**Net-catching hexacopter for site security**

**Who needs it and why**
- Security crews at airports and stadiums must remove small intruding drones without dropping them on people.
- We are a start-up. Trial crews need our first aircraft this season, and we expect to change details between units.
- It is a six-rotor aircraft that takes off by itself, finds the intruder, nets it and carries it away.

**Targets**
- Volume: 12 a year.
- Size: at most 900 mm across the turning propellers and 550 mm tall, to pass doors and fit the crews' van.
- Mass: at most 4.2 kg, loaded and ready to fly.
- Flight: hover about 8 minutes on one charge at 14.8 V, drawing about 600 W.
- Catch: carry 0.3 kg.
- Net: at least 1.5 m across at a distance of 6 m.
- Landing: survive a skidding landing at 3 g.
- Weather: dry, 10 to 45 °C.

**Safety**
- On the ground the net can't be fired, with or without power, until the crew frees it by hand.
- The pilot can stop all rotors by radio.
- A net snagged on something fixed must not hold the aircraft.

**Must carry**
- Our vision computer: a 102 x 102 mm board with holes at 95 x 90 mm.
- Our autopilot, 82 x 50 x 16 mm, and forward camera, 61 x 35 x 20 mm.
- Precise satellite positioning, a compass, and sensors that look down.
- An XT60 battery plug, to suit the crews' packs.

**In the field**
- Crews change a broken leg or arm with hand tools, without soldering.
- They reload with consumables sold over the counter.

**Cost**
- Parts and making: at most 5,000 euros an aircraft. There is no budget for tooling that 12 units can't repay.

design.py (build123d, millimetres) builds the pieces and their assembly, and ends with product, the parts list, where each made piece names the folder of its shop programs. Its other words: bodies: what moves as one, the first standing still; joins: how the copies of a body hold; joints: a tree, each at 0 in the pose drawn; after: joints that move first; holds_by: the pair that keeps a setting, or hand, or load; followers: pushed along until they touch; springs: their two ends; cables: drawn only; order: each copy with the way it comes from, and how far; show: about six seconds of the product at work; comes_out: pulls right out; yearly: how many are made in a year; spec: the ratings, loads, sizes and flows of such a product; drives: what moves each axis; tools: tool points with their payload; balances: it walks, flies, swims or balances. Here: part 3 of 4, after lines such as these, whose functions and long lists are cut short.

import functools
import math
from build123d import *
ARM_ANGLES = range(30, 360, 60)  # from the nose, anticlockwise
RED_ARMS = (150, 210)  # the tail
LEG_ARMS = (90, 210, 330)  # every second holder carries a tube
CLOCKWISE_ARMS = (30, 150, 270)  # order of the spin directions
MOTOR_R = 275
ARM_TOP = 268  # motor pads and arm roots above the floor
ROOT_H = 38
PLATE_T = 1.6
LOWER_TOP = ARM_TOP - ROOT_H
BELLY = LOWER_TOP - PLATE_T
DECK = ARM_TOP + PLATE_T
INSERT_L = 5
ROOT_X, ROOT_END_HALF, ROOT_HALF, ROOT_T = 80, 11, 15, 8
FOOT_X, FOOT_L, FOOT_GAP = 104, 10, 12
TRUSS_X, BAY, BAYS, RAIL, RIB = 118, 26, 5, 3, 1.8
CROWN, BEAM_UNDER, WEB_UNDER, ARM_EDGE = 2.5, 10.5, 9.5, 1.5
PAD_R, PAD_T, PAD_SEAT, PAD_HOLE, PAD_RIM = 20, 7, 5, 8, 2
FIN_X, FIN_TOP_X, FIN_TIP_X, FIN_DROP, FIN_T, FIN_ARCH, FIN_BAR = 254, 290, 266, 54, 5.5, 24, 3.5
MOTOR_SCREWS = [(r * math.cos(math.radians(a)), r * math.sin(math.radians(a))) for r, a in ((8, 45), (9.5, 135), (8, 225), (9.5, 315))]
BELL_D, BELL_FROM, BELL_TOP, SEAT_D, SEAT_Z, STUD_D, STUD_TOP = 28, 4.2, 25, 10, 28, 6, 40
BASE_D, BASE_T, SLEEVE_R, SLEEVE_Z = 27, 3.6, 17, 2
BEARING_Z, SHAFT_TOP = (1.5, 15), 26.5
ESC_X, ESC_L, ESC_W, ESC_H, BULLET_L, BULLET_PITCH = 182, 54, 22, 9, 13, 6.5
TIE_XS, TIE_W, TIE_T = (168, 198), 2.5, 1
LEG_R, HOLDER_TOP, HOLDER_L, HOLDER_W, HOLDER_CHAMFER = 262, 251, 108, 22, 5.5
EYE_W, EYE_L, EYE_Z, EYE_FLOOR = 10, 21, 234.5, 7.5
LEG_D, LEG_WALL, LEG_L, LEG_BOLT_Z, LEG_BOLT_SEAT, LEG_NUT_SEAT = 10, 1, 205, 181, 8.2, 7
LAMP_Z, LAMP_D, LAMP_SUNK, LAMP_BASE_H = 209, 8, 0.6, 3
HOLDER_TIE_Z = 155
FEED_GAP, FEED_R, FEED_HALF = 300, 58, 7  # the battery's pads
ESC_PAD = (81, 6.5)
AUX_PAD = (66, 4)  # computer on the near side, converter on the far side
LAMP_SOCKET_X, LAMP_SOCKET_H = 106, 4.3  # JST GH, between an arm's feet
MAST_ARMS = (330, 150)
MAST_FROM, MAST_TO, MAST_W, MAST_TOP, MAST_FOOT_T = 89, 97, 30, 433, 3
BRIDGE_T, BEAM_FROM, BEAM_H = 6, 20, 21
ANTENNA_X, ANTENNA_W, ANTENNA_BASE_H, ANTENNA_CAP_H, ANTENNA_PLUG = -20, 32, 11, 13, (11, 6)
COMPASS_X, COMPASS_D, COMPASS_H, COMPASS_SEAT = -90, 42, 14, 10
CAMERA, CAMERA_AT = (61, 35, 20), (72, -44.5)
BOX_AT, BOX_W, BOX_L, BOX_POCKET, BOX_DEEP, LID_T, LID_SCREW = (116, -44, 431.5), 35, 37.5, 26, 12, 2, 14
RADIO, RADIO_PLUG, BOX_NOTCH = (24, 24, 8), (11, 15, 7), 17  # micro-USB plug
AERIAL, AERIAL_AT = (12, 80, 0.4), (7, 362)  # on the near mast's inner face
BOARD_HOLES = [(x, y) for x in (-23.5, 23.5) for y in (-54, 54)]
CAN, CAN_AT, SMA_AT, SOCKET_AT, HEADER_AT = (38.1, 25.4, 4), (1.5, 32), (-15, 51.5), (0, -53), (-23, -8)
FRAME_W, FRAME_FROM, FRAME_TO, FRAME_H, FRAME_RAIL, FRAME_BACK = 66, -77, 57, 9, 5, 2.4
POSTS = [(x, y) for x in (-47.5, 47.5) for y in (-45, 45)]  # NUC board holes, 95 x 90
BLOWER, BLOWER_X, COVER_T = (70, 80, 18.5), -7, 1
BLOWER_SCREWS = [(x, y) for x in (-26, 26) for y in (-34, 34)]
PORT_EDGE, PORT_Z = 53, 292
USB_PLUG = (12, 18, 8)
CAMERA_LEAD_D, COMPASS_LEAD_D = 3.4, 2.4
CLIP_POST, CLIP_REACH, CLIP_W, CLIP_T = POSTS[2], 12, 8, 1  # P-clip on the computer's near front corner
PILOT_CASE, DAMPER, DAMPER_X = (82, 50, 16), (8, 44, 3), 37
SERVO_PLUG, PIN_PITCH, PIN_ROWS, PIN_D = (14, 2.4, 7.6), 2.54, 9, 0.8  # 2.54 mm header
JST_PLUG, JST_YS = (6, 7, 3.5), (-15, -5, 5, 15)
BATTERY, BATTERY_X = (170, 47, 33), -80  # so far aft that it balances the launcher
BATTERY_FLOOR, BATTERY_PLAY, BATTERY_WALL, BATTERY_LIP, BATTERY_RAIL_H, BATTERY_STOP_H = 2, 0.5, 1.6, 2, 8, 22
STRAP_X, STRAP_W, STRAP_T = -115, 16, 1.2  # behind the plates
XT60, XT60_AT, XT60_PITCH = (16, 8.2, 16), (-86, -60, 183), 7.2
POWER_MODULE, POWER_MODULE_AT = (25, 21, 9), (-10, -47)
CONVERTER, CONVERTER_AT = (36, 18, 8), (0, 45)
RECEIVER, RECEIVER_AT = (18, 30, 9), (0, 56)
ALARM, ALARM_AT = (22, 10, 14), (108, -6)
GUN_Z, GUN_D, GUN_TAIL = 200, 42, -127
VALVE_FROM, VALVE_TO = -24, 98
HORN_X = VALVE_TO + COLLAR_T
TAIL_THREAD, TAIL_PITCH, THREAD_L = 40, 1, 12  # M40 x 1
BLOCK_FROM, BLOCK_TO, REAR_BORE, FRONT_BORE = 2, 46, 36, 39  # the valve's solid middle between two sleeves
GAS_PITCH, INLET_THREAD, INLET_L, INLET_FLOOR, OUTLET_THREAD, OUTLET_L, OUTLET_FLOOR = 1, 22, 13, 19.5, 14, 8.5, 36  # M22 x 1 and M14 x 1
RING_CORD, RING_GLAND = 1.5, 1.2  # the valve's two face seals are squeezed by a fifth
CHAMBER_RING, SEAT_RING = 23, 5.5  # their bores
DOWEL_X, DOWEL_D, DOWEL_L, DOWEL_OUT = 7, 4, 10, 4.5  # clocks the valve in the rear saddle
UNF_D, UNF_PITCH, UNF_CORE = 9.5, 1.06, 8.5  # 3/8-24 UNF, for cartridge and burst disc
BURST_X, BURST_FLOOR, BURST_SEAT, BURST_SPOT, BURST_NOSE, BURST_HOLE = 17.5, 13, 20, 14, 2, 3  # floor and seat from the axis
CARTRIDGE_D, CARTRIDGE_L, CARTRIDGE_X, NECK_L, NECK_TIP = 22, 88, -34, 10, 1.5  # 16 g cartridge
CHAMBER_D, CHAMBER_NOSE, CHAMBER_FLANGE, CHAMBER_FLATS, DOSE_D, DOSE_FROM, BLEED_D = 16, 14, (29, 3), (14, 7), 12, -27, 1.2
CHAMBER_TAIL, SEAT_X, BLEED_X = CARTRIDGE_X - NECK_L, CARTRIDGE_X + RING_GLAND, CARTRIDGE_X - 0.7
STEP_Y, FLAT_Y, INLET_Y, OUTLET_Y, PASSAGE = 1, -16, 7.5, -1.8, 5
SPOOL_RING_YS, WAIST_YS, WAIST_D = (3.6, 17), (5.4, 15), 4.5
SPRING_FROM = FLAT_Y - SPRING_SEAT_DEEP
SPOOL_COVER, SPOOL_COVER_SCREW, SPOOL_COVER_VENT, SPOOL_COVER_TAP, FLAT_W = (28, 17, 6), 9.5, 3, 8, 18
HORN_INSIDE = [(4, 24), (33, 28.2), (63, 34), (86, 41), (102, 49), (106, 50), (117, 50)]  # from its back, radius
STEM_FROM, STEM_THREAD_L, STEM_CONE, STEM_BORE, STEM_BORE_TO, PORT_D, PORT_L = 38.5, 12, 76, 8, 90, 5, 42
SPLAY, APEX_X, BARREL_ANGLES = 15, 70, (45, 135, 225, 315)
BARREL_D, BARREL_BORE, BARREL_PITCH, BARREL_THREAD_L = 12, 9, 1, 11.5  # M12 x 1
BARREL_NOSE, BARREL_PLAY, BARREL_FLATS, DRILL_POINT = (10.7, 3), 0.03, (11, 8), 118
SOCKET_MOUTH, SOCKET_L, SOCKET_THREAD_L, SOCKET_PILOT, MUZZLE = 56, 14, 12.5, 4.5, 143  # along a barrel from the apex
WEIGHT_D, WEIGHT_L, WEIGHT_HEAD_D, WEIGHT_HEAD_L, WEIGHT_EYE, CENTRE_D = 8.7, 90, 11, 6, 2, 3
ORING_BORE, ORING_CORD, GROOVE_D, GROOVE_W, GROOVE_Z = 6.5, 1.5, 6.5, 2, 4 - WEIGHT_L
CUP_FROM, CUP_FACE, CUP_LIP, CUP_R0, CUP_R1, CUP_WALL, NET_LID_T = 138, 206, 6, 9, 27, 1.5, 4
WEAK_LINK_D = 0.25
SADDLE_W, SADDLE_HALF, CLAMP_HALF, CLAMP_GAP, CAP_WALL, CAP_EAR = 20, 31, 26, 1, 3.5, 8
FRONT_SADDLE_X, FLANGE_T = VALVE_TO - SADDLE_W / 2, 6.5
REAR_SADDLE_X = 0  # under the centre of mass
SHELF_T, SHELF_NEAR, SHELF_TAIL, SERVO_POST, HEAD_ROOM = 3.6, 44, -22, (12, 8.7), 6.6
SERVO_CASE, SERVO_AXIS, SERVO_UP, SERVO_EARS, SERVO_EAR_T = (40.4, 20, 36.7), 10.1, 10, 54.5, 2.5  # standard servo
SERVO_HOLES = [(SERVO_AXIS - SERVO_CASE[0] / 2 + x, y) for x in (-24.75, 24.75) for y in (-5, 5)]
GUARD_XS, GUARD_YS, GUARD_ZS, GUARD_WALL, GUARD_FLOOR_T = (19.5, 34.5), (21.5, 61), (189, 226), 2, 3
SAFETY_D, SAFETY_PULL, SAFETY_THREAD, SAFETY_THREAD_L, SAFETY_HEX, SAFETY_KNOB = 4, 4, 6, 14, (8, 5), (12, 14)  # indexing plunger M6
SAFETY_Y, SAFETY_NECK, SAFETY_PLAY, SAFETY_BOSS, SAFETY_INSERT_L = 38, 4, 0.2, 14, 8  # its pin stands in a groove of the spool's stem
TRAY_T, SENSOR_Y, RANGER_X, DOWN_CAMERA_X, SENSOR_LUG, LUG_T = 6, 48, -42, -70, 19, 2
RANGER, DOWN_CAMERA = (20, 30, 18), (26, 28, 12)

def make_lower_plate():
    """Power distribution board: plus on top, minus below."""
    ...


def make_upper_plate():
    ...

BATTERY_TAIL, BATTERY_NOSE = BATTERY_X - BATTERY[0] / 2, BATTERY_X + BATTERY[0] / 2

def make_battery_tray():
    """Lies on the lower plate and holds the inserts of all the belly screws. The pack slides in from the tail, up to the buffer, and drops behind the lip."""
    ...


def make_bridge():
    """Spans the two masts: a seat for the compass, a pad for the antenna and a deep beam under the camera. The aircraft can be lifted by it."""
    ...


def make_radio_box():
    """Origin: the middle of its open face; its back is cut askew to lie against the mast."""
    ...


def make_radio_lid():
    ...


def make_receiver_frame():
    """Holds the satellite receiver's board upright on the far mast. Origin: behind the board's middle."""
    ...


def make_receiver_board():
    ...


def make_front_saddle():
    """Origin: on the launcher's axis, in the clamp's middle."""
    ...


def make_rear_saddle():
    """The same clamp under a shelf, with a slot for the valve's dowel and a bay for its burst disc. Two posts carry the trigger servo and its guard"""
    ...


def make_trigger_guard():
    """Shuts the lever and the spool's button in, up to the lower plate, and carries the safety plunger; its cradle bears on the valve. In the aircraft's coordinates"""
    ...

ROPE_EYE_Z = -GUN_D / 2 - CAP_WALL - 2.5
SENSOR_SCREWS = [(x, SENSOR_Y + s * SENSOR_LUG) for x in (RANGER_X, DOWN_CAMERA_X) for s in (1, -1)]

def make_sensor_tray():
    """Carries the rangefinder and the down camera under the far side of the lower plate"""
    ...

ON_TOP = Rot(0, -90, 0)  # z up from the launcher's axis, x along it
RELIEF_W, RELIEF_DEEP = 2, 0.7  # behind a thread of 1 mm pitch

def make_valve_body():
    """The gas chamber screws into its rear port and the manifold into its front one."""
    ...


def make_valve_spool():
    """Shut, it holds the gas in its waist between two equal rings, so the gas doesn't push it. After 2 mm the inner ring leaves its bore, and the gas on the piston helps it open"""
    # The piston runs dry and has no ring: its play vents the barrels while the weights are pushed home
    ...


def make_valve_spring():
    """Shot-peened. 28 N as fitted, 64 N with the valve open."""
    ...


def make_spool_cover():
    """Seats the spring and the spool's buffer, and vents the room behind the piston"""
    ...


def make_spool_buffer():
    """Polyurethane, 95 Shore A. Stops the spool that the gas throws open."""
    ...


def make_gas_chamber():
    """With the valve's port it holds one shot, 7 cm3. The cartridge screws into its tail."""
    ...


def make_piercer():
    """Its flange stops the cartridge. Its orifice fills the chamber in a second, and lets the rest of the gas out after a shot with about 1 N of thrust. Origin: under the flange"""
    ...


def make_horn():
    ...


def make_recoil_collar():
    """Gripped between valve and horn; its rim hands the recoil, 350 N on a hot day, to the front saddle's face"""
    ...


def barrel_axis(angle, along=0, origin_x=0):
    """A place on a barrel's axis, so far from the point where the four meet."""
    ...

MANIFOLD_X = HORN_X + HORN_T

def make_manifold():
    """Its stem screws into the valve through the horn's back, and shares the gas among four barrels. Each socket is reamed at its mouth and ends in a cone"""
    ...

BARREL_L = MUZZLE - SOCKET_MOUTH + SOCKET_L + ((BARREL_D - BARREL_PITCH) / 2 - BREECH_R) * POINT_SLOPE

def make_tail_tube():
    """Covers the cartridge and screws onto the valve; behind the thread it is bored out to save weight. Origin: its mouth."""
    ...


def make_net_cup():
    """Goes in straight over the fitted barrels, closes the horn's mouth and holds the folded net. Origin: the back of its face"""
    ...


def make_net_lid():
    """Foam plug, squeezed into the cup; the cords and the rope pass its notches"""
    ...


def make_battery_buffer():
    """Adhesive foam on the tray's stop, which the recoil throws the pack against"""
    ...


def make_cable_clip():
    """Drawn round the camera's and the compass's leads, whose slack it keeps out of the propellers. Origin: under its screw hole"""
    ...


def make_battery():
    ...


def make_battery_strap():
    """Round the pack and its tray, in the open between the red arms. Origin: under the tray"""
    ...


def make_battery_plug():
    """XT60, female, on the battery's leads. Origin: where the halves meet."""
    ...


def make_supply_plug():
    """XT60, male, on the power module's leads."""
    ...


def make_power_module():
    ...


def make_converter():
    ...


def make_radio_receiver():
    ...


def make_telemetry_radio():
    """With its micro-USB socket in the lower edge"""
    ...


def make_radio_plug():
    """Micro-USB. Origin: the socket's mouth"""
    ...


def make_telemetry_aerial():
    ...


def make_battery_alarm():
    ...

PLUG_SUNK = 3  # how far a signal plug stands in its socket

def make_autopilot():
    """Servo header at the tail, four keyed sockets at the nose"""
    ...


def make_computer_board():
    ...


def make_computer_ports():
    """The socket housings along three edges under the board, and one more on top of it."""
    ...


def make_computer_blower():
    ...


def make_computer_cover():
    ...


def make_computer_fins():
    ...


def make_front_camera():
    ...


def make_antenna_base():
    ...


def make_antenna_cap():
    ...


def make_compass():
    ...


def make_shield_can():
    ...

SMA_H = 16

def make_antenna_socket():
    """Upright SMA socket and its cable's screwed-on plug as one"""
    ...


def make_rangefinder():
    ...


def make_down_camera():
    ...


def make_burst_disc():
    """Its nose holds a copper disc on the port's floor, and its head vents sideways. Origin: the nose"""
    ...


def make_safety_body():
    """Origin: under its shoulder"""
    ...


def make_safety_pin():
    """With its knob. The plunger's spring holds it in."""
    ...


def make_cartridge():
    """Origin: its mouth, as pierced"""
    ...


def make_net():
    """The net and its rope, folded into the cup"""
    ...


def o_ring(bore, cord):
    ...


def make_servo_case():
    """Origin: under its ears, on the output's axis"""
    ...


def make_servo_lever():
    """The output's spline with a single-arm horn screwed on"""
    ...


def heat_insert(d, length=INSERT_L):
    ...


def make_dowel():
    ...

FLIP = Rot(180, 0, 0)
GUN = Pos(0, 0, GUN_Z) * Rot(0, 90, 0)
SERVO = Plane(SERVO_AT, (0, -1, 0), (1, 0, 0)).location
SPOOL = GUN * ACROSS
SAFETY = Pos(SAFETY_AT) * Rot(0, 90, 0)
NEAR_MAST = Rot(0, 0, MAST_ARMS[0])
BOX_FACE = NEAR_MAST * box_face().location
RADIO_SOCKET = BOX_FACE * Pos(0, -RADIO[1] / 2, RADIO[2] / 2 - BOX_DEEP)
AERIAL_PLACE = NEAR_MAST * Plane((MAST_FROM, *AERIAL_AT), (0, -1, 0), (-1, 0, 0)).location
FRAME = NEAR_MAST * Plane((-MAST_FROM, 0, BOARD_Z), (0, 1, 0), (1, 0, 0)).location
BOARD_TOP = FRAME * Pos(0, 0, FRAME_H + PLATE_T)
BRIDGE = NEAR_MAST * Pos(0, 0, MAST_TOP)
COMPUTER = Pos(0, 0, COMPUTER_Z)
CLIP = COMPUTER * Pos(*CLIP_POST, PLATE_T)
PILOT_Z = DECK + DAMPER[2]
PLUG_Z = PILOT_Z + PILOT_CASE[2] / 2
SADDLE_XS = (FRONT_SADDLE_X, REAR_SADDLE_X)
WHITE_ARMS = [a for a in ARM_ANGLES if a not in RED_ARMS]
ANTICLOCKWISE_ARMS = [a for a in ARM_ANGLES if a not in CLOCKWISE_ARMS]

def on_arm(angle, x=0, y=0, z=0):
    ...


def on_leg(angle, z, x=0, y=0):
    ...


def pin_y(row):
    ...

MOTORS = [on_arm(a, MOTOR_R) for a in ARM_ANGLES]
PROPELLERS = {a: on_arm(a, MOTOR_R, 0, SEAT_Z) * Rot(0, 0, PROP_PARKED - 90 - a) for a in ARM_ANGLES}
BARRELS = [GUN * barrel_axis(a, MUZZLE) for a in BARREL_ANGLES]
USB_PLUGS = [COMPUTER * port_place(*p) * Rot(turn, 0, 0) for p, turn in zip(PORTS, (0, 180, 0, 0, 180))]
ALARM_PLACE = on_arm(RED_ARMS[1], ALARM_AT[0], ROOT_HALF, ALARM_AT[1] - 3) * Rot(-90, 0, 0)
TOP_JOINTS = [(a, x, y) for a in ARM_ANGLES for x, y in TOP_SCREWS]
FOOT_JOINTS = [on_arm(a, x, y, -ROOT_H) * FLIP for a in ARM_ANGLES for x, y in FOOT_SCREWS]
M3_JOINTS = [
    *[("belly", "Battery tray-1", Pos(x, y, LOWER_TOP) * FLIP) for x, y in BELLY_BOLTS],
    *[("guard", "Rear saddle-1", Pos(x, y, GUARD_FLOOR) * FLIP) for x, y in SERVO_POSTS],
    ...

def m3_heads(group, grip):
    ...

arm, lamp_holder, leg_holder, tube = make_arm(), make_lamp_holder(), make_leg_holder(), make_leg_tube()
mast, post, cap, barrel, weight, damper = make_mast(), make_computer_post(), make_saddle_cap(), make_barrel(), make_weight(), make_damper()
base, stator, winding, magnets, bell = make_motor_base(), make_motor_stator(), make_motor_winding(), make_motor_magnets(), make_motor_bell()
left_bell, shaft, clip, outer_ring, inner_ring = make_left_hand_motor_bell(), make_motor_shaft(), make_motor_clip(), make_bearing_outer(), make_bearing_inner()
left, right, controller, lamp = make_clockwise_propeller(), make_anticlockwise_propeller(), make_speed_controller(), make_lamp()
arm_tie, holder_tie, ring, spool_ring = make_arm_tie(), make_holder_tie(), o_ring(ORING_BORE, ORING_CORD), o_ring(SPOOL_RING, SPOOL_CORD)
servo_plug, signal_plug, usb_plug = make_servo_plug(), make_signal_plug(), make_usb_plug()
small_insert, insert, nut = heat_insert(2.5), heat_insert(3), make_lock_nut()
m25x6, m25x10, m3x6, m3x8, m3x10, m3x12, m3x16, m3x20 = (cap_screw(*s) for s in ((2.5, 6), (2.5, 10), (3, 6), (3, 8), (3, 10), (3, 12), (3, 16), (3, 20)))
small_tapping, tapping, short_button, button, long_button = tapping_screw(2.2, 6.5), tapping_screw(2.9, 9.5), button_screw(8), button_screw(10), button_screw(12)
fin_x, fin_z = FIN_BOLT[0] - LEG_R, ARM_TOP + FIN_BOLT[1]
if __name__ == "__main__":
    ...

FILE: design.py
    assembly = Compound(children=[
        Pos(0, 0, BELLY) * make_lower_plate(),  # Lower plate-1
        Pos(0, 0, ARM_TOP) * make_upper_plate(),  # Upper plate-1
        *[on_arm(a) * arm for a in WHITE_ARMS],  # White arm
        *[on_arm(a) * arm for a in RED_ARMS],  # Red arm
        *[on_arm(*j) * small_insert for j in TOP_JOINTS],  # Root insert
        *[p * small_insert for p in FOOT_JOINTS],  # Foot insert
        *[on_arm(*j, PLATE_T) * m25x6 for j in TOP_JOINTS if j[0] not in MAST_ARMS],  # Root screw
        *[on_arm(*j, PLATE_T + MAST_FOOT_T) * m25x10 for j in TOP_JOINTS if j[0] in MAST_ARMS],  # Mast screw
        *[p * Pos(0, 0, PLATE_T) * m25x6 for p in FOOT_JOINTS],  # Foot screw
        *[p * base for p in MOTORS],  # Motor base
        *[p * stator for p in MOTORS],  # Motor stator
        *[p * winding for p in MOTORS],  # Motor winding
        *[p * Pos(0, 0, z) * outer_ring for p in MOTORS for z in BEARING_Z],  # Motor bearing outer ring
        *[p * Pos(0, 0, z) * inner_ring for p in MOTORS for z in BEARING_Z],  # Motor bearing inner ring
        *[on_arm(a, MOTOR_R) * bell for a in ANTICLOCKWISE_ARMS],  # Motor bell
        *[on_arm(a, MOTOR_R) * left_bell for a in CLOCKWISE_ARMS],  # Left-hand motor bell
        *[p * magnets for p in MOTORS],  # Motor magnets
        *[p * shaft for p in MOTORS],  # Motor shaft
        *[p * clip for p in MOTORS],  # Motor circlip
        *[p * Pos(x, y, -PAD_SEAT) * FLIP * m3x8 for p in MOTORS for x, y in MOTOR_SCREWS],  # Motor screw
        *[p * left for a, p in PROPELLERS.items() if a in CLOCKWISE_ARMS],  # Clockwise propeller
        *[p * right for a, p in PROPELLERS.items() if a not in CLOCKWISE_ARMS],  # Anticlockwise propeller
        *[on_arm(a, ESC_X, 0, -BEAM_UNDER) * controller for a in ARM_ANGLES],  # Speed controller
        *[on_arm(a, x) * arm_tie for a in ARM_ANGLES for x in TIE_XS],  # Arm tie
        *[on_leg(a, HOLDER_TOP) * leg_holder for a in WHITE_ARMS if a in LEG_ARMS],  # Blue leg holder
        *[on_leg(a, HOLDER_TOP) * leg_holder for a in RED_ARMS if a in LEG_ARMS],  # White leg holder
        *[on_leg(a, HOLDER_TOP) * lamp_holder for a in WHITE_ARMS if a not in LEG_ARMS],  # Blue lamp holder
        *[on_leg(a, HOLDER_TOP) * lamp_holder for a in RED_ARMS if a not in LEG_ARMS],  # White lamp holder
        *[on_leg(a, fin_z, fin_x, EYE_FLOOR) * Rot(-90, 0, 0) * m3x20 for a in ARM_ANGLES],  # Holder bolt
        *[on_leg(a, fin_z, fin_x, -EYE_FLOOR) * Rot(90, 0, 0) * nut for a in ARM_ANGLES],  # Holder nut
        *[on_leg(a, 0) * tube for a in LEG_ARMS],  # Leg tube
        *[on_leg(a, LEG_BOLT_Z, 0, LEG_BOLT_SEAT) * Rot(-90, 0, 0) * m3x20 for a in LEG_ARMS],  # Leg bolt
        *[on_leg(a, LEG_BOLT_Z, 0, -LEG_NUT_SEAT) * Rot(90, 0, 0) * nut for a in LEG_ARMS],  # Leg nut
        *[on_leg(a, HOLDER_TIE_Z) * holder_tie for a in ARM_ANGLES],  # Holder tie
        *[on_leg(a, LAMP_Z, HOLDER_W / 2 - LAMP_SUNK) * Rot(0, 90, 0) * lamp for a in ARM_ANGLES],  # Lamp
        *[Rot(0, 0, a) * Pos(0, 0, DECK) * mast for a in MAST_ARMS],  # Mast
        BRIDGE * make_bridge(),  # Bridge-1
        BRIDGE * Pos(ANTENNA_X, 0, BRIDGE_T) * make_antenna_base(),  # Antenna base-1
        BRIDGE * Pos(ANTENNA_X, 0, BRIDGE_T + ANTENNA_BASE_H) * make_antenna_cap(),  # Antenna cap-1
        BRIDGE * Pos(COMPASS_X, 0, COMPASS_SEAT) * make_compass(),  # Compass-1
        Pos(*CAMERA_AT, MAST_TOP + BEAM_H) * make_front_camera(),  # Front camera-1
        BOX_FACE * make_radio_box(),  # Radio box-1
        BOX_FACE * Pos(0, 0, -BOX_DEEP) * make_telemetry_radio(),  # Telemetry radio-1
        RADIO_SOCKET * make_radio_plug(),  # Radio plug-1
        AERIAL_PLACE * make_telemetry_aerial(),  # Telemetry aerial-1

        BOX_FACE * make_radio_lid(),  # Radio lid-1
        *[BOX_FACE * Pos(x * LID_SCREW, y * LID_SCREW, LID_T) * small_tapping for x in (1, -1) for y in (1, -1)],  # Lid screw
        FRAME * make_receiver_frame(),  # Receiver frame-1
        FRAME * Pos(0, 0, FRAME_H) * make_receiver_board(),  # Receiver board-1
        BOARD_TOP * Pos(*CAN_AT) * make_shield_can(),  # Shield can-1
        BOARD_TOP * Pos(*SMA_AT) * make_antenna_socket(),  # Antenna socket-1
        *[BOARD_TOP * Pos(x, y) * small_tapping for x, y in BOARD_HOLES],  # Board screw
        *[Pos(x, y, DECK) * post for x, y in POSTS],  # Computer post
        COMPUTER * make_computer_board(),  # Computer board-1
        COMPUTER * make_computer_ports(),  # Computer sockets-1
        COMPUTER * Pos(BLOWER_X, 0, PLATE_T) * make_computer_blower(),  # Computer blower-1
        COMPUTER * Pos(BLOWER_X, 0, PLATE_T + BLOWER[2]) * make_computer_cover(),  # Computer blower cover-1
        COMPUTER * Pos(BLOWER_X + BLOWER[0] / 2, 0, PLATE_T) * make_computer_fins(),  # Computer fins-1
        *[COMPUTER * Pos(BLOWER_X + x, y) * FLIP * small_tapping for x, y in BLOWER_SCREWS],  # Cooler screw
        *[p * usb_plug for p in USB_PLUGS],  # Computer plug
        CLIP * make_cable_clip(),  # Cable clip-1
        *[Pos(s * DAMPER_X, 0, DECK) * damper for s in (1, -1)],  # Damper
        Pos(0, 0, PILOT_Z) * make_autopilot(),  # Autopilot-1
        *[Pos(PLUG_SUNK - PILOT_CASE[0] / 2, pin_y(k), PLUG_Z) * servo_plug for k in range(PIN_ROWS)],  # Servo plug
        *[Pos(PILOT_CASE[0] / 2 - PLUG_SUNK, y, PLUG_Z) * signal_plug for y in JST_YS],  # Signal plug
        Pos(*RECEIVER_AT, DECK) * make_radio_receiver(),  # Radio receiver-1
        Pos(*POWER_MODULE_AT, LOWER_TOP) * make_power_module(),  # Power module-1
        Pos(*CONVERTER_AT, LOWER_TOP) * make_converter(),  # Converter-1
        Pos(0, 0, LOWER_TOP) * make_battery_tray(),  # Battery tray-1
        Plane.YZ.offset(BATTERY_NOSE).location * Pos(0, LOWER_TOP + (BATTERY_FLOOR + BATTERY_STOP_H) / 2) * make_battery_buffer(),  # Battery buffer-1
        Pos(BATTERY_X, 0, LOWER_TOP + BATTERY_FLOOR) * make_battery(),  # Battery-1
        Pos(STRAP_X, 0, LOWER_TOP) * make_battery_strap(),  # Battery strap-1
        Pos(*XT60_AT) * make_battery_plug(),  # Battery plug-1
        Pos(*XT60_AT) * make_supply_plug(),  # Supply plug-1
        ALARM_PLACE * make_battery_alarm(),  # Battery alarm-1
        Pos(0, 0, BELLY) * make_sensor_tray(),  # Sensor tray-1
        Pos(RANGER_X, SENSOR_Y, BELLY - TRAY_T) * make_rangefinder(),  # Rangefinder-1
        Pos(DOWN_CAMERA_X, SENSOR_Y, BELLY - TRAY_T) * make_down_camera(),  # Down camera-1
        *[Pos(x, y, BELLY - TRAY_T - LUG_T) * FLIP * small_tapping for x, y in SENSOR_SCREWS],  # Sensor screw
        Pos(FRONT_SADDLE_X, 0, GUN_Z) * make_front_saddle(),  # Front saddle-1
        Pos(REAR_SADDLE_X, 0, GUN_Z) * make_rear_saddle(),  # Rear saddle-1
        *[Pos(x, 0, GUN_Z) * cap for x in SADDLE_XS],  # Saddle cap
        SERVO * make_servo_case(),  # Servo case-1
        SERVO * make_servo_lever(),  # Servo lever-1
        *[SERVO * Pos(x, y, SERVO_EAR_T) * tapping for x, y in SERVO_HOLES],  # Servo screw
        GUN * make_valve_body(),  # Valve body-1
        SPOOL * make_valve_spool(),  # Valve spool-1
        *[SPOOL * Pos(0, 0, y) * spool_ring for y in SPOOL_RING_YS],  # Spool ring
        SPOOL * Pos(0, 0, SPRING_FROM) * make_valve_spring(),  # Valve spring-1
        SPOOL * Pos(0, 0, FLAT_Y) * FLIP * make_spool_buffer(),  # Spool buffer-1
        SPOOL * Pos(0, 0, FLAT_Y) * FLIP * make_spool_cover(),  # Spool cover-1
        *[SPOOL * Pos(s * SPOOL_COVER_SCREW, 0, FLAT_Y - SPOOL_COVER[2]) * FLIP * long_button for s in (1, -1)],  # Cover screw
        GUN * ON_TOP * Pos(BURST_X, 0, BURST_FLOOR) * make_burst_disc(),  # Burst disc-1
        GUN * ON_TOP * Pos(DOWEL_X, 0, GUN_D / 2 + DOWEL_OUT - DOWEL_L) * make_dowel(),  # Valve dowel-1
        GUN * make_gas_chamber(),  # Gas chamber-1
        GUN * Pos(0, 0, BLOCK_FROM + RING_GLAND / 2) * o_ring(CHAMBER_RING, RING_CORD),  # Chamber ring-1
        GUN * Pos(0, 0, SEAT_X) * make_piercer(),  # Piercer-1
        GUN * Pos(0, 0, SEAT_X - RING_GLAND / 2) * o_ring(SEAT_RING, RING_CORD),  # Seat ring-1
        GUN * Pos(0, 0, CARTRIDGE_X) * make_cartridge(),  # Gas cartridge-1
        make_trigger_guard(),  # Trigger guard-1
        SAFETY * make_safety_pin(),  # Safety pin-1
        SAFETY * make_safety_body(),  # Safety body-1
        SAFETY * heat_insert(SAFETY_THREAD, SAFETY_INSERT_L),  # Safety insert-1
        GUN * Pos(0, 0, VALVE_FROM) * make_tail_tube(),  # Tail tube-1
        GUN * Pos(0, 0, VALVE_TO) * make_recoil_collar(),  # Recoil collar-1
        GUN * Pos(0, 0, HORN_X) * make_horn(),  # Horn-1
        GUN * Pos(0, 0, MANIFOLD_X) * make_manifold(),  # Manifold-1
        GUN * Pos(0, 0, CUP_FACE) * make_net_cup(),  # Net cup-1
        *[p * Pos(0, 0, -BARREL_L) * barrel for p in BARRELS],  # Barrel
        *[p * weight for p in BARRELS],  # Weight
        *[p * Pos(0, 0, GROOVE_Z) * ring for p in BARRELS],  # Weight ring
        GUN * Pos(0, 0, CUP_FACE) * make_net(),  # Net-1
        GUN * Pos(0, 0, CUP_FACE) * make_net_lid(),  # Net lid-1
        *[place * insert for _, _, place in M3_JOINTS],  # Insert
        *[p * button for p in m3_heads("belly", PLATE_T + SHELF_T)],  # Belly screw
        *[p * short_button for p in m3_heads("guard", GUARD_FLOOR_T)],  # Guard screw
        *[p * m3x6 for p in m3_heads("post foot", PLATE_T)],  # Post screw
        *[COMPUTER * Pos(*p, PLATE_T + 2 * CLIP_T * (p == CLIP_POST)) * m3x8 for p in POSTS],  # Computer screw
        *[p * m3x10 for p in m3_heads("bridge", BRIDGE_T)],  # Bridge screw
        *[p * m3x12 for p in m3_heads("box", MAST_TO - MAST_FROM)],  # Box screw
        *[p * m3x12 for p in m3_heads("frame", MAST_TO - MAST_FROM)],  # Frame screw
        *[p * m3x16 for p in m3_heads("clamp", CAP_EAR + CLAMP_GAP)],  # Clamp screw
    ])


# Wiring
def at(place, x=0, y=0, z=0):
    return tuple((place * Pos(x, y, z)).position)


def lead(d, colour, points, place=Location(), ends=("frame", "frame")):
    """A cable along straight runs, each corner rounded as widely as its two runs allow."""
    spots = [Vector(at(place, *p)) for p in points]
    runs = [b - a for a, b in zip(spots, spots[1:])]
    turn = [0, *(math.tan(math.radians(a.get_angle(b)) / 2) for a, b in zip(runs, runs[1:])), 0]
    through = [(spots[0], runs[0])]
    for k in range(1, len(runs)):
        cut = turn[k] * min(runs[i].length / max(turn[i] + turn[i + 1], 1e-9) for i in (k - 1, k))
        through += [(spots[k] - runs[k - 1].normalized() * cut, runs[k - 1]), (spots[k] + runs[k].normalized() * cut, runs[k])]
    through = [a for a, b in zip(through, [*through[1:], (spots[-1], 0)]) if (a[0] - b[0]).length > 0.01] + [(spots[-1], runs[-1])]
    return {"d": d, "finish": f"{colour} plastic",
            "through": [[ends[k >= len(through) / 2], [round(v, 2) for v in p], [round(v, 3) for v in way.normalized()]] for k, (p, way) in enumerate(through)]}


def pair(d, colours, points, side=(0, 0, 1)):
    """Two cores side by side along one way; side: where the first lies at the start."""
    spots = [Vector(p) for p in points]
    runs = [(b - a).normalized() for a, b in zip(spots, spots[1:])]
    shift, shifts = Vector(side) * d / 2, []
    for before, after in zip([runs[0], *runs], [*runs, runs[-1]]):
        shifts.append(shift - before * (shift.dot(before + after) / before.dot(before + after)))
        shift = shifts[-1] - after * shifts[-1].dot(after)
    return [lead(d, colour, [tuple(p + q * s) for p, q in zip(spots, shifts)]) for s, colour in zip((1, -1), colours)]


POLES_OF_SUPPLY = ((1, "red"), (-1, "black"))
ESC_IN, ESC_OUT, ESC_Z = ESC_X - ESC_L / 2, ESC_X + ESC_L / 2 + BULLET_L, -BEAM_UNDER - ESC_H / 2


def arm_leads(angle):
    """Supply from the plate's pads to the speed controller, three phases from its bullet plugs to the motor, and the lamp's pair to its socket on the plate."""
    place, drop, socket_z = on_arm(angle), FIN_X - 7.7, LAMP_SOCKET_H / 2 - ROOT_H
    lamp_x, lamp_z, beside, under = LEG_R + HOLDER_W / 2 + 1.2, LAMP_Z - ARM_TOP, ESC_W / 2 + 0.8, -BEAM_UNDER - 0.9
    return [
        *[lead(2.4, "black", [(MOTOR_R - SLEEVE_R, 2.6 * k, SLEEVE_Z), (drop, 2.6 * k, SLEEVE_Z), (drop, 3.5 * k, ESC_Z), (ESC_OUT + 6, BULLET_PITCH * k, ESC_Z), (ESC_OUT, BULLET_PITCH * k, ESC_Z)], place) for k in (-1, 0, 1)],
        *[lead(2.4, colour, [(ESC_PAD[0], s * ESC_PAD[1], 1.2 - ROOT_H), (ESC_PAD[0] + 7, s * 5, 1.6 - ROOT_H), (FOOT_X - 6, s * 2.6, socket_z + 5), (TRUSS_X, s * 2.6, socket_z + 6), (ESC_IN - 14, s * 3.5, ESC_Z - 1), (ESC_IN, s * 3.5, ESC_Z - 1)], place) for s, colour in POLES_OF_SUPPLY],
        *[lead(1.2, colour, [(lamp_x, s * LAMP_D / 2, lamp_z), (lamp_x, s * 12.2, lamp_z), (FIN_X + 2.5, s * 12.2, lamp_z + 14), (FIN_X + 2.5, s * 12.2, -22), (FIN_X - 6, s * beside, under - 0.3), (ESC_OUT, s * beside, under), (ESC_IN + 2, s * beside, under),
                             (ESC_IN - 14, s * beside, under - 1.5), (TRUSS_X + 12, s * 6, -22), (TRUSS_X + 8, s * 5, socket_z), (TRUSS_X - 2, s * 0.625, socket_z), (LAMP_SOCKET_X + 2, s * 0.625, socket_z)], place)
          for s, colour in ((1, "yellow"), (-1, "white"))],
    ]


def from_header(row, side, lane, z=PLUG_Z):
    """From a plug of the autopilot's servo header, round its corner into a lane along its side."""
    x, y = PLUG_SUNK - PILOT_CASE[0] / 2 - SERVO_PLUG[0], side * (PILOT_CASE[1] / 2 + 3.5 + 2.4 * lane)
    turn = x - 7 - 2.4 * lane - 7 * (z != PLUG_Z)
    return [(x, pin_y(row), PLUG_Z), (turn, pin_y(row), PLUG_Z), (turn, y, z)], y


def signal_lead(angle, row, lane, window):
    """From the autopilot down through a window of the upper plate and between an arm's feet."""
    start, y = from_header(row, math.copysign(1, window[1]), lane)
    arm = on_arm(angle)
    return lead(1.6, "orange", [*start, (window[0] - 8, y, PLUG_Z), (*window, PLUG_Z), (*window, ARM_TOP - 22), at(arm, ROOT_X - 8, 0, -22), at(arm, TRUSS_X + 4, 0, -22), at(arm, ESC_IN - 12, 0, ESC_Z + 2), at(arm, ESC_IN, 0, ESC_Z + 2)])


def rail_leads(colour, row, lane, rest):
    start, y = from_header(row, 1, lane, PLUG_Z - 5)
    return pair(1.1, (colour, "black"), [*start, (rest[0][0] - 8, y, PLUG_Z - 5), *rest])


def from_nose(k):
    return (PILOT_CASE[0] / 2 - PLUG_SUNK + JST_PLUG[0], JST_YS[k], PLUG_Z)


def from_plug(k, run):
    return [at(USB_PLUGS[k], USB_PLUG[0] / 2, USB_PLUG[1] / 2 + r) for r in (0, run)]


def through_clip(beside, start, end):
    """A straight run through the cable clip, so far beside the middle of its loop."""
    edge = math.copysign(CLIP_W / 2, end)
    return [at(CLIP, x, beside - CLIP_REACH, CLIP_T + CAMERA_LEAD_D / 2) for x in (start, -edge, edge, end)]


def centre_leads():
    """The runs between the units."""
    (px, py, pz), (mx, my), tail = XT60_AT, POWER_MODULE_AT, BATTERY_TAIL
    module_in, module_out, module_z = mx - POWER_MODULE[0] / 2, mx + POWER_MODULE[0] / 2, LOWER_TOP + POWER_MODULE[2] / 2
    feed = {s: at(Rot(0, 0, FEED_GAP), FEED_R, s * FEED_HALF, LOWER_TOP + 2) for s in (1, -1)}
    servo_exit = at(SERVO, SERVO_AXIS, 0, SERVO_UP - SERVO_CASE[2] + 4)
    camera_tail, camera_z = CAMERA_AT[0] - CAMERA[0] / 2 - 14, MAST_TOP + BEAM_H + CAMERA[2] / 2
    radio, coax, aerial_top = at(RADIO_SOCKET, 0, -RADIO_PLUG[1]), at(RADIO_SOCKET, BOX_NOTCH / 2 - 1.5), AERIAL_AT[1] + AERIAL[1] / 2
    (rx, ry), rail_z, whisker_z = RECEIVER_AT, PLUG_Z - 5, DECK + RECEIVER[2] / 2
    antenna_x, belly_z = ANTENNA_X + ANTENNA_PLUG[0] - 3.5, BELLY - TRAY_T - 8
    return [
        *[lead(4, colour, [(tail, 4 * s - 4, 250 + 4 * s), (tail - 18 - 4 * s, 4 * s - 4, 250 + 4 * s), (tail - 18 - 4 * s, -34, 226), (tail + 14 - 4 * s, py, pz - s * XT60_PITCH / 2), (px - XT60[0] / 2, py, pz - s * XT60_PITCH / 2)]) for s, colour in POLES_OF_SUPPLY],
        *[lead(4, colour, [(px + XT60[0] - 4, py, pz - s * XT60_PITCH / 2), (px + 34 + 3 * s, py, pz - s * XT60_PITCH / 2), (-46 + 3 * s, -88, 208), (-46 + 3 * s, -84, 243), (-42 + 3 * s, my - 5 * s, module_z + 1), (module_in, my - 5 * s, module_z)]) for s, colour in POLES_OF_SUPPLY],
        *[lead(4, colour, [(module_out, my - 5 * s, module_z), (module_out + 6, my - 5 * s, module_z), (feed[-s][0] - 6, feed[-s][1], feed[-s][2] + 0.1), feed[-s]]) for s, colour in POLES_OF_SUPPLY],
        *[lead(1.8, colour, [*[(x, y, z + s) for x, y, z in from_plug(1, 14)], (-40 - s, -78, 272), (-32, -76 - s, 246), (-16, -AUX_PAD[0] - 3 - 3 * s, LOWER_TOP + 4), (s * AUX_PAD[1], -AUX_PAD[0], LOWER_TOP + 0.9)]) for s, colour in POLES_OF_SUPPLY],
        *[lead(1.6, colour, [(-s * AUX_PAD[1], AUX_PAD[0], LOWER_TOP + 0.8), (-s * AUX_PAD[1], AUX_PAD[0] - 4, LOWER_TOP + 1), (-s * AUX_PAD[1], AUX_PAD[0] - 8, LOWER_TOP + 3), (-s * AUX_PAD[1], CONVERTER_AT[1] + CONVERTER[1] / 2, LOWER_TOP + 3)]) for s, colour in POLES_OF_SUPPLY],
        *[signal_lead(*run) for run in ((210, 2, 2, (-33, -42)), (270, 1, 1, (-20, -49)), (330, 0, 0, (31, -44)), (150, 6, 2, (-33, 42)), (90, 7, 1, (-20, 49)), (30, 8, 0, (32, 43)))],
        *rail_leads("red", 3, 2, [(-29, 45, rail_z), (-29, 45, LOWER_TOP + 4), (CONVERTER_AT[0] - CONVERTER[0] / 2, CONVERTER_AT[1], LOWER_TOP + 4)]),
        *rail_leads("orange", 4, 1, [(-15, 53, rail_z), (-15, 53, 254), (-22, 32.5, 250), (-22, 32.5, servo_exit[2]), (servo_exit[0], 34, servo_exit[2]), servo_exit]),
        *rail_leads("white", 5, 0, [(rx + 4, 33, rail_z), (rx + 4, ry - RECEIVER[1] / 2, rail_z)]),
        # The receiver's two stiff wire aerials, square to each other and clear of the computer
        lead(1.2, "grey", [(rx, ry + RECEIVER[1] / 2, whisker_z), (rx, ry + RECEIVER[1] / 2 + 80, whisker_z)]),
        lead(1.2, "grey", [(rx + RECEIVER[0] / 2, ry + 11, whisker_z), (rx + RECEIVER[0] / 2 + 60, ry + 11, whisker_z)]),
        lead(1.2, "grey", [coax, (*coax[:2], aerial_top + 6), at(NEAR_MAST, MAST_FROM - 5, MAST_W / 2 + 5, aerial_top + 6), at(NEAR_MAST, MAST_FROM - 5, AERIAL_AT[0], aerial_top + 6), at(AERIAL_PLACE, 0, AERIAL[1] / 2 - 4, AERIAL[2])]),
        *pair(1.1, ("red", "black"), [from_nose(0), (53, JST_YS[0], PLUG_Z), (53, -29, 275), (30, -31, 275), (21, -48, 277), (21, -48, module_z + 2), (module_out, my, module_z + 2)]),
        lead(1.6, "black", [from_nose(1), (60, JST_YS[1], PLUG_Z), (62, -32, PLUG_Z - 1), (62, -32, PORT_Z), (PORT_EDGE, -32, PORT_Z)]),
        lead(COMPASS_LEAD_D, "black", [from_nose(2), (68, JST_YS[2], PLUG_Z), (69, -28, 283), *through_clip(CAMERA_LEAD_D / 2, 17, -24), (14, -56, 324), (31, -56, 344), at(BRIDGE, MAST_FROM - 6, -5, -60), at(BRIDGE, MAST_FROM - 6, -5, -22), at(BRIDGE, 70, -6, -3),
                                       at(BRIDGE, 10, -8, -3), at(BRIDGE, -42, -22, -4), at(BRIDGE, -56, -20, COMPASS_SEAT + 4), at(BRIDGE, COMPASS_X + COMPASS_D * 0.4, -COMPASS_D * 0.3, COMPASS_SEAT + 4)]),
        *pair(1.1, ("yellow", "black"), [from_nose(3), (54, JST_YS[3], PLUG_Z), (54, 31, 284), (-16, 33, 284), (-25, 51, 283), (-25, 51, belly_z), (RANGER_X + RANGER[0] / 2, 51, belly_z)]),
        lead(3, "black", [radio, (*radio[:2], 330), (104, -62, 312), (78, -73, 303), *from_plug(0, 22)[::-1]]),
        lead(CAMERA_LEAD_D, "black", [(camera_tail, CAMERA_AT[1], camera_z), (2, CAMERA_AT[1], camera_z), (-20, -50, 432), (-26, -50, 385), (-2, -62, 342), *through_clip(-COMPASS_LEAD_D / 2, -12, 9),
                                      (77, -68, 313), (99, -54, 333), (104, -30, 333), (98, -8, 311), (82, 11, 296), *from_plug(2, 16)[::-1]]),
        lead(2.4, "black", [*from_plug(3, 18), (-54, 56, 312), at(BOARD_TOP, *SOCKET_AT, 15), at(BOARD_TOP, *SOCKET_AT, 0)]),
        lead(3, "black", [*from_plug(4, 16), (37, 82, 288), (-40, 84, 284), (-42, 88, belly_z), (DOWN_CAMERA_X + 7, 88, belly_z), (DOWN_CAMERA_X + 7, SENSOR_Y + DOWN_CAMERA[1] / 2, belly_z)]),
        lead(2.5, "black", [at(BOARD_TOP, *SMA_AT, SMA_H), at(BOARD_TOP, *SMA_AT, SMA_H + 14), at(BRIDGE, antenna_x - 14, ANTENNA_PLUG[1], -7.5), at(BRIDGE, antenna_x, ANTENNA_PLUG[1], -7.5)]),
        *pair(1.6, ("orange", "red"), [at(ALARM_PLACE, ALARM[0] / 2, 0, 5), at(ALARM_PLACE, ALARM[0] / 2 + 12, 0, 5), at(on_arm(RED_ARMS[1]), 138, 14, 22), at(on_arm(RED_ARMS[1]), 128, -24, 14), (tail - 14, -32, 268), (tail - 14, -14, 259), (tail, -14, 259)]),
    ]


def net_lines():
    """A cord from each weight to a corner of the net, and the rope from the net, past the front cap, to a weak link through the rear cap's eye, under the centre of mass"""
    mouth, rim, eye, knot, behind = HORN_X + HORN_INSIDE[-1][0], HORN_INSIDE[-1][1], -ROPE_EYE_Z, REAR_SADDLE_X + 1.5 * SADDLE_W, REAR_SADDLE_X - SADDLE_W / 2 - 3
    cords = [lead(1, "white", [at(p, -WEIGHT_HEAD_D / 2, 0, WEIGHT_HEAD_L / 2), at(GUN * Rot(0, 0, a), CUP_R1 - 4, 0, mouth), at(GUN * Rot(0, 0, a), CUP_R1 - 4, 0, CUP_FACE)], ends=(f"weight {k}", "net"))
             for k, (a, p) in enumerate(zip(BARREL_ANGLES, BARRELS), 1)]
    rope = lead(1.5, "black", [(CUP_R1 - 4, 0, CUP_FACE), (CUP_R1 - 4, 0, mouth + 7), (rim + 7, 0, mouth + 7), (rim + 4, 0, mouth - 20), (39, 0, 163), (35, 0, FRONT_SADDLE_X - SADDLE_W), (eye + 1, 0, knot)], GUN)
    rope["through"][0][0] = "net"
    # The link is a knotted loop of nylon line, rated 48 N a strand, that parts at 60 N: a snagged net or an overweight catch tears it and leaves the aircraft free; 0.3 kg falling on the shock cord pulls 37 N
    link = lead(WEAK_LINK_D, "white", [(eye + 0.7, 0, knot), (eye, 0, knot - SADDLE_W / 2), (eye, 0, behind), (eye + 6, 0, behind), (eye + 6, 0, behind + SADDLE_W + 6), (eye + 1.3, 0, knot)], GUN)
    return [*cords, rope, link]


# The product's lists
def copies(name, count, first=1):
    return [f"{name}-{k}" for k in range(first, first + count)]


def nth(name, k, each):
    """The copies that belong to the k-th arm, motor or clamp."""
    return copies(name, each, (k - 1) * each + 1)


def among(angle, name, angles):
    return f"{name}-{list(angles).index(angle) + 1}"


def arm_name(a):
    return among(a, "Red arm", RED_ARMS) if a in RED_ARMS else among(a, "White arm", WHITE_ARMS)


def holder_name(a):
    alike = [b for b in ARM_ANGLES if (b in RED_ARMS, b in LEG_ARMS) == (a in RED_ARMS, a in LEG_ARMS)]
    return among(a, f"{'White' if a in RED_ARMS else 'Blue'} {'leg' if a in LEG_ARMS else 'lamp'} holder", alike)


def propeller_name(a):
    return among(a, "Clockwise propeller", CLOCKWISE_ARMS) if a in CLOCKWISE_ARMS else among(a, "Anticlockwise propeller", ANTICLOCKWISE_ARMS)


def bell_name(k):
    a = ARM_ANGLES[k - 1]
    return among(a, "Left-hand motor bell", CLOCKWISE_ARMS) if a in CLOCKWISE_ARMS else among(a, "Motor bell", ANTICLOCKWISE_ARMS)


def motor_rotor(k):
    return [bell_name(k), f"Motor magnets-{k}", f"Motor shaft-{k}", f"Motor circlip-{k}", *nth("Motor bearing inner ring", k, 2)]


def motor_stator(k):
    return [f"Motor base-{k}", f"Motor stator-{k}", f"Motor winding-{k}", *nth("Motor bearing outer ring", k, 2)]


def way(place, x=0, y=0, z=1):
    return [round(v, 5) for v in Vector(at(place, x, y, z)) - place.position]


def put(names, side=(0, 0, 1), travel=30):
    return {"put": [names] if isinstance(names, str) else names, "from": list(side), "travel": travel}


def tied(names):
    return {"put": names, "in_place": "tied"}


def opened(names):
    return {"put": names, "in_place": "opened"}


def inserts_of(piece):
    return [put(f"Insert-{k}", way(place), 10) for k, (_, host, place) in enumerate(M3_JOINTS, 1) if host == piece]


def group(name, steps, side=(0, 0, 1), travel=60):
    return [{"group": name, "steps": steps}, put(f"@{name}", side, travel)]


BELOW, NOSE, TAIL, NEAR = (0, 0, -1), (1, 0, 0), (-1, 0, 0), (0, -1, 0)
ARMS = list(enumerate(ARM_ANGLES, 1))


def arm_steps(k, a):
    """The controllers are soldered to the bare plate beforehand. An arm comes down over their leads, and comes off again without the iron."""
    return [
        *group(f"arm {k}", [put([arm_name(a), *nth("Root insert", k, 4), *nth("Foot insert", k, 2)]), put(motor_stator(k) + motor_rotor(k)), put(nth("Motor screw", k, 4), BELOW, 60)]),
        put(nth("Foot screw", k, 2), BELOW, 15), put(f"Speed controller-{k}", BELOW), tied(nth("Arm tie", k, 2)),
    ]


def leg_steps(k, a):
    left, right = way(Rot(0, 0, a), 0, 1, 0), way(Rot(0, 0, a), 0, -1, 0)
    steps = [put(holder_name(a), BELOW, 50), put(f"Holder bolt-{k}", left), put(f"Holder nut-{k}", right, 15), put(f"Lamp-{k}", way(Rot(0, 0, a), 1, 0, 0), 15)]
    if a in LEG_ARMS:
        steps += [put(among(a, "Leg tube", LEG_ARMS), BELOW, 70), put(among(a, "Leg bolt", LEG_ARMS), left), put(among(a, "Leg nut", LEG_ARMS), right, 15)]
    return [*steps, tied([f"Holder tie-{k}"])]


def launcher_steps():
    return [
        put("Valve body-1"), put("Valve dowel-1", travel=15), put("Burst disc-1", travel=15),
        *group("spool", [put("Valve spool-1"), opened(copies("Spool ring", 2))], NEAR, 80),
        put("Valve spring-1", NEAR), put("Spool buffer-1", NEAR), put("Spool cover-1", NEAR), put(copies("Cover screw", 2), NEAR, 15),
        *group("chamber", [put("Gas chamber-1"), put("Piercer-1", TAIL), put("Seat ring-1", TAIL), put("Chamber ring-1", NOSE)], TAIL),
        put("Recoil collar-1", NOSE), put("Horn-1", NOSE),
        *group("barrels", [put("Manifold-1"), *[put(f"Barrel-{k}", way(p)) for k, p in enumerate(BARRELS, 1)]], NOSE, 190),
        put("Net cup-1", NOSE, 90),
    ]

def assembly_order():
    """The safety goes in with the launcher. Propellers and load go on before the power, and the gas comes last."""
    outward, inward = way(NEAR_MAST, 1, 0, 0), way(NEAR_MAST, -1, 0, 0)
    return [
        {"put": ["Lower plate-1"]},
        *group("battery tray", [put("Battery tray-1"), *inserts_of("Battery tray-1"), put("Battery buffer-1", TAIL)]),
        *group("front saddle", [put("Front saddle-1"), *inserts_of("Front saddle-1")], BELOW), put(copies("Belly screw", 2), BELOW, 15),
        *group("rear saddle", [put("Rear saddle-1"), *inserts_of("Rear saddle-1")], BELOW), put(copies("Belly screw", 4, 3), BELOW, 45),
        *group("sensors", [put("Sensor tray-1"), put(["Rangefinder-1", "Down camera-1"], BELOW), put(copies("Sensor screw", 4), BELOW)], BELOW), put(copies("Belly screw", 2, 7), BELOW, 15),
        put(["Servo case-1", "Servo lever-1"], BELOW, 40), put(copies("Servo screw", 4), NOSE, 15),
        put(["Power module-1", "Converter-1"]),
        *[step for k, a in ARMS for step in arm_steps(k, a)],
        *[step for k in range(1, 5) for step in [{"group": f"post {k}", "steps": [put(f"Computer post-{k}"), *inserts_of(f"Computer post-{k}")]}]],
        *group("deck", [put("Upper plate-1"), *[put(f"@post {k}") for k in range(1, 5)], put(copies("Post screw", 4), BELOW, 15)]),
        put(copies("Root screw", 16), travel=15),
        *group("near mast", [put("Mast-1"), *inserts_of("Mast-1")]),
        *group("far mast", [put("Mast-2"), *inserts_of("Mast-2")]),
        put(copies("Mast screw", 8), travel=180),
        *group("radio", [put("Radio box-1"), *inserts_of("Radio box-1"), put("Telemetry radio-1", NOSE), put("Radio plug-1", BELOW), put("Radio lid-1", NOSE), put(copies("Lid screw", 4), NOSE, 15)], outward),
        put(copies("Box screw", 2), inward, 20), put("Telemetry aerial-1", inward, 10),
        put(copies("Damper", 2)), put("Autopilot-1"), put("Radio receiver-1"),
        *[put(name, TAIL, 8) for name in copies("Servo plug", PIN_ROWS)], put(copies("Signal plug", len(JST_YS)), NOSE, 8),
        *group("computer", [put(["Computer board-1", "Computer sockets-1"]), put(["Computer blower-1", "Computer blower cover-1", "Computer fins-1"]), put(copies("Cooler screw", 4), BELOW)]),
        put("Cable clip-1"), put(copies("Computer screw", 4), travel=15),
        *[put(f"Computer plug-{k}", way(p, 1, 0, 0), 12) for k, p in enumerate(USB_PLUGS, 1)],
        *group("receiver", [put("Receiver frame-1"), *inserts_of("Receiver frame-1"),
                            *group("receiver board", [put("Receiver board-1"), put(["Shield can-1", "Antenna socket-1"], outward)], outward), put(copies("Board screw", 4), outward, 15)], travel=150),
        put(copies("Frame screw", 3), inward, 20),
        put("Bridge-1"), put(copies("Bridge screw", 4)),
        put(["Antenna base-1", "Antenna cap-1"]), put(["Compass-1", "Front camera-1"]),
        put("Battery alarm-1", way(ALARM_PLACE), 15),
        *[step for k, a in ARMS for step in leg_steps(k, a)],
        *group("launcher", launcher_steps(), BELOW),
        put(copies("Saddle cap", 2), BELOW), put(copies("Clamp screw", 4), BELOW),
        *group("guard", [put("Trigger guard-1"), put("Safety insert-1", NOSE, 10)], BELOW, 50), put(copies("Guard screw", 2), BELOW, 15), put(["Safety body-1", "Safety pin-1"], NOSE, 20),
        *[put(propeller_name(a)) for a in ARM_ANGLES],
        *[{"group": f"weight {k}", "steps": [put(f"Weight-{k}"), opened([f"Weight ring-{k}"])]} for k in range(1, 5)],
        put("Net-1", NOSE, 90), put("Net lid-1", NOSE), *[put(f"@weight {k}", way(p), 110) for k, p in enumerate(BARRELS, 1)],
        {"put": ["Battery-1"], "path": [[0, 0, BATTERY_LIP + 0.3], [-BATTERY[0] - 10, 0, 0]]}, tied(["Battery strap-1"]),
        put("Supply plug-1", BELOW), put("Battery plug-1", TAIL, 12),
        put("Gas cartridge-1", TAIL), put("Tail tube-1", TAIL, 110),
    ]


def made(folder, material, finish, **more):
    return {"folder": folder, "material": material, "finish": finish, **more}


def bought(name, material, finish, grams, **more):
    return {"bought": name, "material": material, "finish": finish, "grams": grams, **more}


def thread(male, d, pitch, start, end, **more):
    return {"male": male, "d": d, "pitch": pitch, "from": list(start), "to": list(end), **more}


ARM = "F450/F550 frame kit arm, glass-filled nylon, with six M2.5 brass inserts"
MOTOR = "brushless outrunner motor 2312, 960 KV, 14.8 V 16 A, sold in pairs of one with a right-hand and one with a left-hand M6 stud"
COMPUTER_UNIT = "NUC computer board, 12 to 19 V 35 W"
COOLER = "NUC cooler, blower 5 V 2 W with fin stack"
PLUNGER = "indexing plunger M6, pin 4, stroke 4, spring 12 N, with rest position"
SERVO_UNIT = "digital servo 40 x 20 with single-arm horn, metal gears, 1.8 N m at 6 V"
ANTENNA = "active satellite patch antenna 32 x 32, 3.3 V"
STUD, HUB = (True, STUD_D, 1, (0, 0, SEAT_Z), (0, 0, STUD_TOP)), (False, STUD_D, 1, (0, 0, 0), (0, 0, STUD_TOP - SEAT_Z + 2))
INSERT_THREAD = [thread(False, 2.5, 0.45, (0, 0, 0), (0, 0, -INSERT_L))]
ON_BURST = ON_TOP * Pos(BURST_X, 0)
BLACK, WHITE, BLUE, LIGHT_BLUE, ORANGE = "black plastic", "white plastic", "#0a6fd6 plastic", "#1ba3cf plastic", "#c2561c plastic"
# Screws into metal take thread locker, the manifold and the barrels thread sealant, and the O-rings silicone grease
SCREWS = {"Root screw": "ISO4762 M2.5x6", "Foot screw": "ISO4762 M2.5x6", "Mast screw": "ISO4762 M2.5x10", "Motor screw": "ISO4762 M3x8", "Holder bolt": "ISO4762 M3x20", "Leg bolt": "ISO4762 M3x20",
          "Belly screw": "ISO7380 M3x10", "Cover screw": "ISO7380 M3x12", "Guard screw": "ISO7380 M3x8", "Post screw": "ISO4762 M3x6", "Computer screw": "ISO4762 M3x8", "Bridge screw": "ISO4762 M3x10", "Box screw": "ISO4762 M3x12", "Frame screw": "ISO4762 M3x12",
          "Clamp screw": "ISO4762 M3x16", "Sensor screw": "TAPPING 2.2x6.5", "Cooler screw": "TAPPING 2.2x6.5", "Servo screw": "TAPPING 2.9x9.5"}


def spin(turns):
    return {f"rotor {k}": 360 * turns for k, _ in ARMS}


product = {
    "name": "Net-catching hexacopter",
    "yearly": 12,
    "balances": True,
    "pieces": {
        "Lower plate": made("lower_plate", "FR4", BLACK),
        "Upper plate": made("upper_plate", "FR4", BLACK),
        "Blue leg holder": made("leg_holder", "PETG", BLUE),
        "White leg holder": made("leg_holder", "PETG", WHITE),
        "Blue lamp holder": made("lamp_holder", "PETG", BLUE),
        "White lamp holder": made("lamp_holder", "PETG", WHITE),
        "Leg tube": made("leg_tube", "aluminium 6061-T6", "#8a7a70 anodised"),
        "Mast": made("mast", "PETG", WHITE),
        "Bridge": made("bridge", "PETG", WHITE),
        "Radio box": made("radio_box", "PETG", WHITE),
        "Radio lid": made("radio_lid", "PETG", WHITE),
        "Receiver frame": made("receiver_frame", "PETG", LIGHT_BLUE),
        "Receiver board": made("receiver_board", "FR4", "#17694a plastic"),
        "Computer post": made("computer_post", "PETG", BLUE),
        "Damper": made("damper", "foam", "black foam"),
        "Battery tray": made("battery_tray", "PETG", ORANGE),
        "Battery buffer": made("battery_buffer", "foam", "black foam"),
        "Sensor tray": made("sensor_tray", "PETG", BLACK),
        "Front saddle": made("front_saddle", "PETG", "#c9ccd0 plastic"),
        "Rear saddle": made("rear_saddle", "PETG", LIGHT_BLUE),
        "Saddle cap": made("saddle_cap", "PETG", BLACK),
        "Trigger guard": made("trigger_guard", "PETG", BLACK),
        "Valve body": made("valve_body", "aluminium 6061-T6", "black anodised", threads=[
            thread(True, TAIL_THREAD, TAIL_PITCH, (0, 0, VALVE_FROM - THREAD_L), (0, 0, VALVE_FROM - RELIEF_W)), thread(False, INLET_THREAD, GAS_PITCH, (0, 0, BLOCK_FROM), (0, 0, BLOCK_FROM + INLET_L)),
            thread(False, OUTLET_THREAD, GAS_PITCH, (0, 0, BLOCK_TO), (0, 0, BLOCK_TO - OUTLET_L)), thread(False, UNF_D, UNF_PITCH, at(ON_BURST, z=BURST_SEAT), at(ON_BURST, z=BURST_FLOOR + BURST_NOSE))]),
        "Valve spool": made("valve_spool", "stainless steel 303", "stainless steel"),
        "Valve spring": made("valve_spring", "spring steel", "zinc steel"),
        "Spool buffer": made("spool_buffer", "rubber PU", "black rubber"),
        "Spool cover": made("spool_cover", "aluminium 5052-H32", "black anodised"),
        "Gas chamber": made("gas_chamber", "aluminium 6061-T6", "aluminium", threads=[
            thread(True, INLET_THREAD, GAS_PITCH, (0, 0, CHAMBER_NOSE), (0, 0, BLOCK_FROM + RELIEF_W)), thread(False, UNF_D, UNF_PITCH, (0, 0, CHAMBER_TAIL), (0, 0, CARTRIDGE_X - NECK_TIP))]),
        "Piercer": made("piercer", "stainless steel 420", "stainless steel"),
        "Tail tube": made("tail_tube", "aluminium 6061-T6", "black anodised", threads=[thread(False, TAIL_THREAD, TAIL_PITCH, (0, 0, 0), (0, 0, -THREAD_L - 1))]),
        "Recoil collar": made("recoil_collar", "aluminium 5052-H32", "black anodised"),
        "Horn": made("horn", "aluminium 5052-H32", "black anodised"),
        "Manifold": made("manifold", "aluminium 6061-T6", "aluminium", threads=[thread(True, OUTLET_THREAD, GAS_PITCH, (0, 0, STEM_FROM - MANIFOLD_X), (0, 0, STEM_FROM - MANIFOLD_X + STEM_THREAD_L)), *[
            thread(False, BARREL_D, BARREL_PITCH, at(barrel_axis(a, SOCKET_MOUTH - SOCKET_PILOT, MANIFOLD_X)), at(barrel_axis(a, SOCKET_MOUTH - SOCKET_THREAD_L, MANIFOLD_X))) for a in BARREL_ANGLES]]),
        "Barrel": made("barrel", "aluminium 6061-T6", "black anodised", threads=[thread(True, BARREL_D, BARREL_PITCH, (0, 0, BARREL_NOSE[1]), (0, 0, BARREL_THREAD_L))]),
        "Weight": made("weight", "aluminium 6061-T6", "aluminium"),
        "Net cup": made("net_cup", "PA12", BLACK),
        "Net lid": made("net_lid", "foam", "black foam"),
        "White arm": bought(ARM, "PA6-GF30", WHITE, 59),
        "Red arm": bought(ARM, "PA6-GF30", "#c8402a plastic", 59),
        "Root insert": bought(ARM, "brass", "brass", 0.2, threads=INSERT_THREAD),
        "Foot insert": bought(ARM, "brass", "brass", 0.2, threads=INSERT_THREAD),
        "Motor base": bought(MOTOR, "aluminium 7075", "black anodised", 7.5, threads=[thread(False, 3, 0.5, (x, y, 0), (x, y, BASE_T)) for x, y in MOTOR_SCREWS]),
        "Motor stator": bought(MOTOR, "silicon steel", "steel", 16),
        "Motor winding": bought(MOTOR, "copper", "copper", 9),
        "Motor bearing outer ring": bought(MOTOR, "bearing steel", "steel", 0.7),
        "Motor bearing inner ring": bought(MOTOR, "bearing steel", "steel", 0.3),
        "Motor bell": bought(MOTOR, "aluminium and steel", "black anodised", 14, threads=[thread(*STUD)]),
        "Left-hand motor bell": bought(MOTOR, "aluminium and steel", "black anodised", 14, threads=[thread(*STUD, left=True)]),
        "Motor magnets": bought(MOTOR, "neodymium", "nickel", 8),
        "Motor shaft": bought(MOTOR, "steel", "blackened steel", 3),
        "Motor circlip": bought(MOTOR, "spring steel", "steel", 0.06),
        "Clockwise propeller": bought("propeller 240 x 127, clockwise, self-tightening M6 left hand", "PA6-GF30", "#2b2b2d plastic", 13, threads=[thread(*HUB, left=True)]),
        "Anticlockwise propeller": bought("propeller 240 x 127, anticlockwise, self-tightening M6 right hand", "PA6-GF30", "#2b2b2d plastic", 13, threads=[thread(*HUB)]),
        "Speed controller": bought("brushless speed controller 20 A, 3 to 4 cells", "cased circuit board", "#3a3a3c plastic", 27),
        "Arm tie": bought("cable tie 2.5 x 160, nylon, 80 N", "pa66", WHITE, 0.4, flexible=True),
        "Holder tie": bought("cable tie 2.5 x 100, nylon, 80 N", "pa66", BLACK, 0.3, flexible=True),
        "Cable clip": bought("P-clip 5 mm for M3, nylon", "pa66", BLACK, 0.4),
        "Lamp": bought("LED lamp 8 mm with built-in resistor, 12 to 17 V 20 mA", "epoxy", WHITE, 0.8),
        "Antenna base": bought(ANTENNA, "ceramic", "#c9961a plastic", 24),
        "Antenna cap": bought(ANTENNA, "ABS", WHITE, 6),
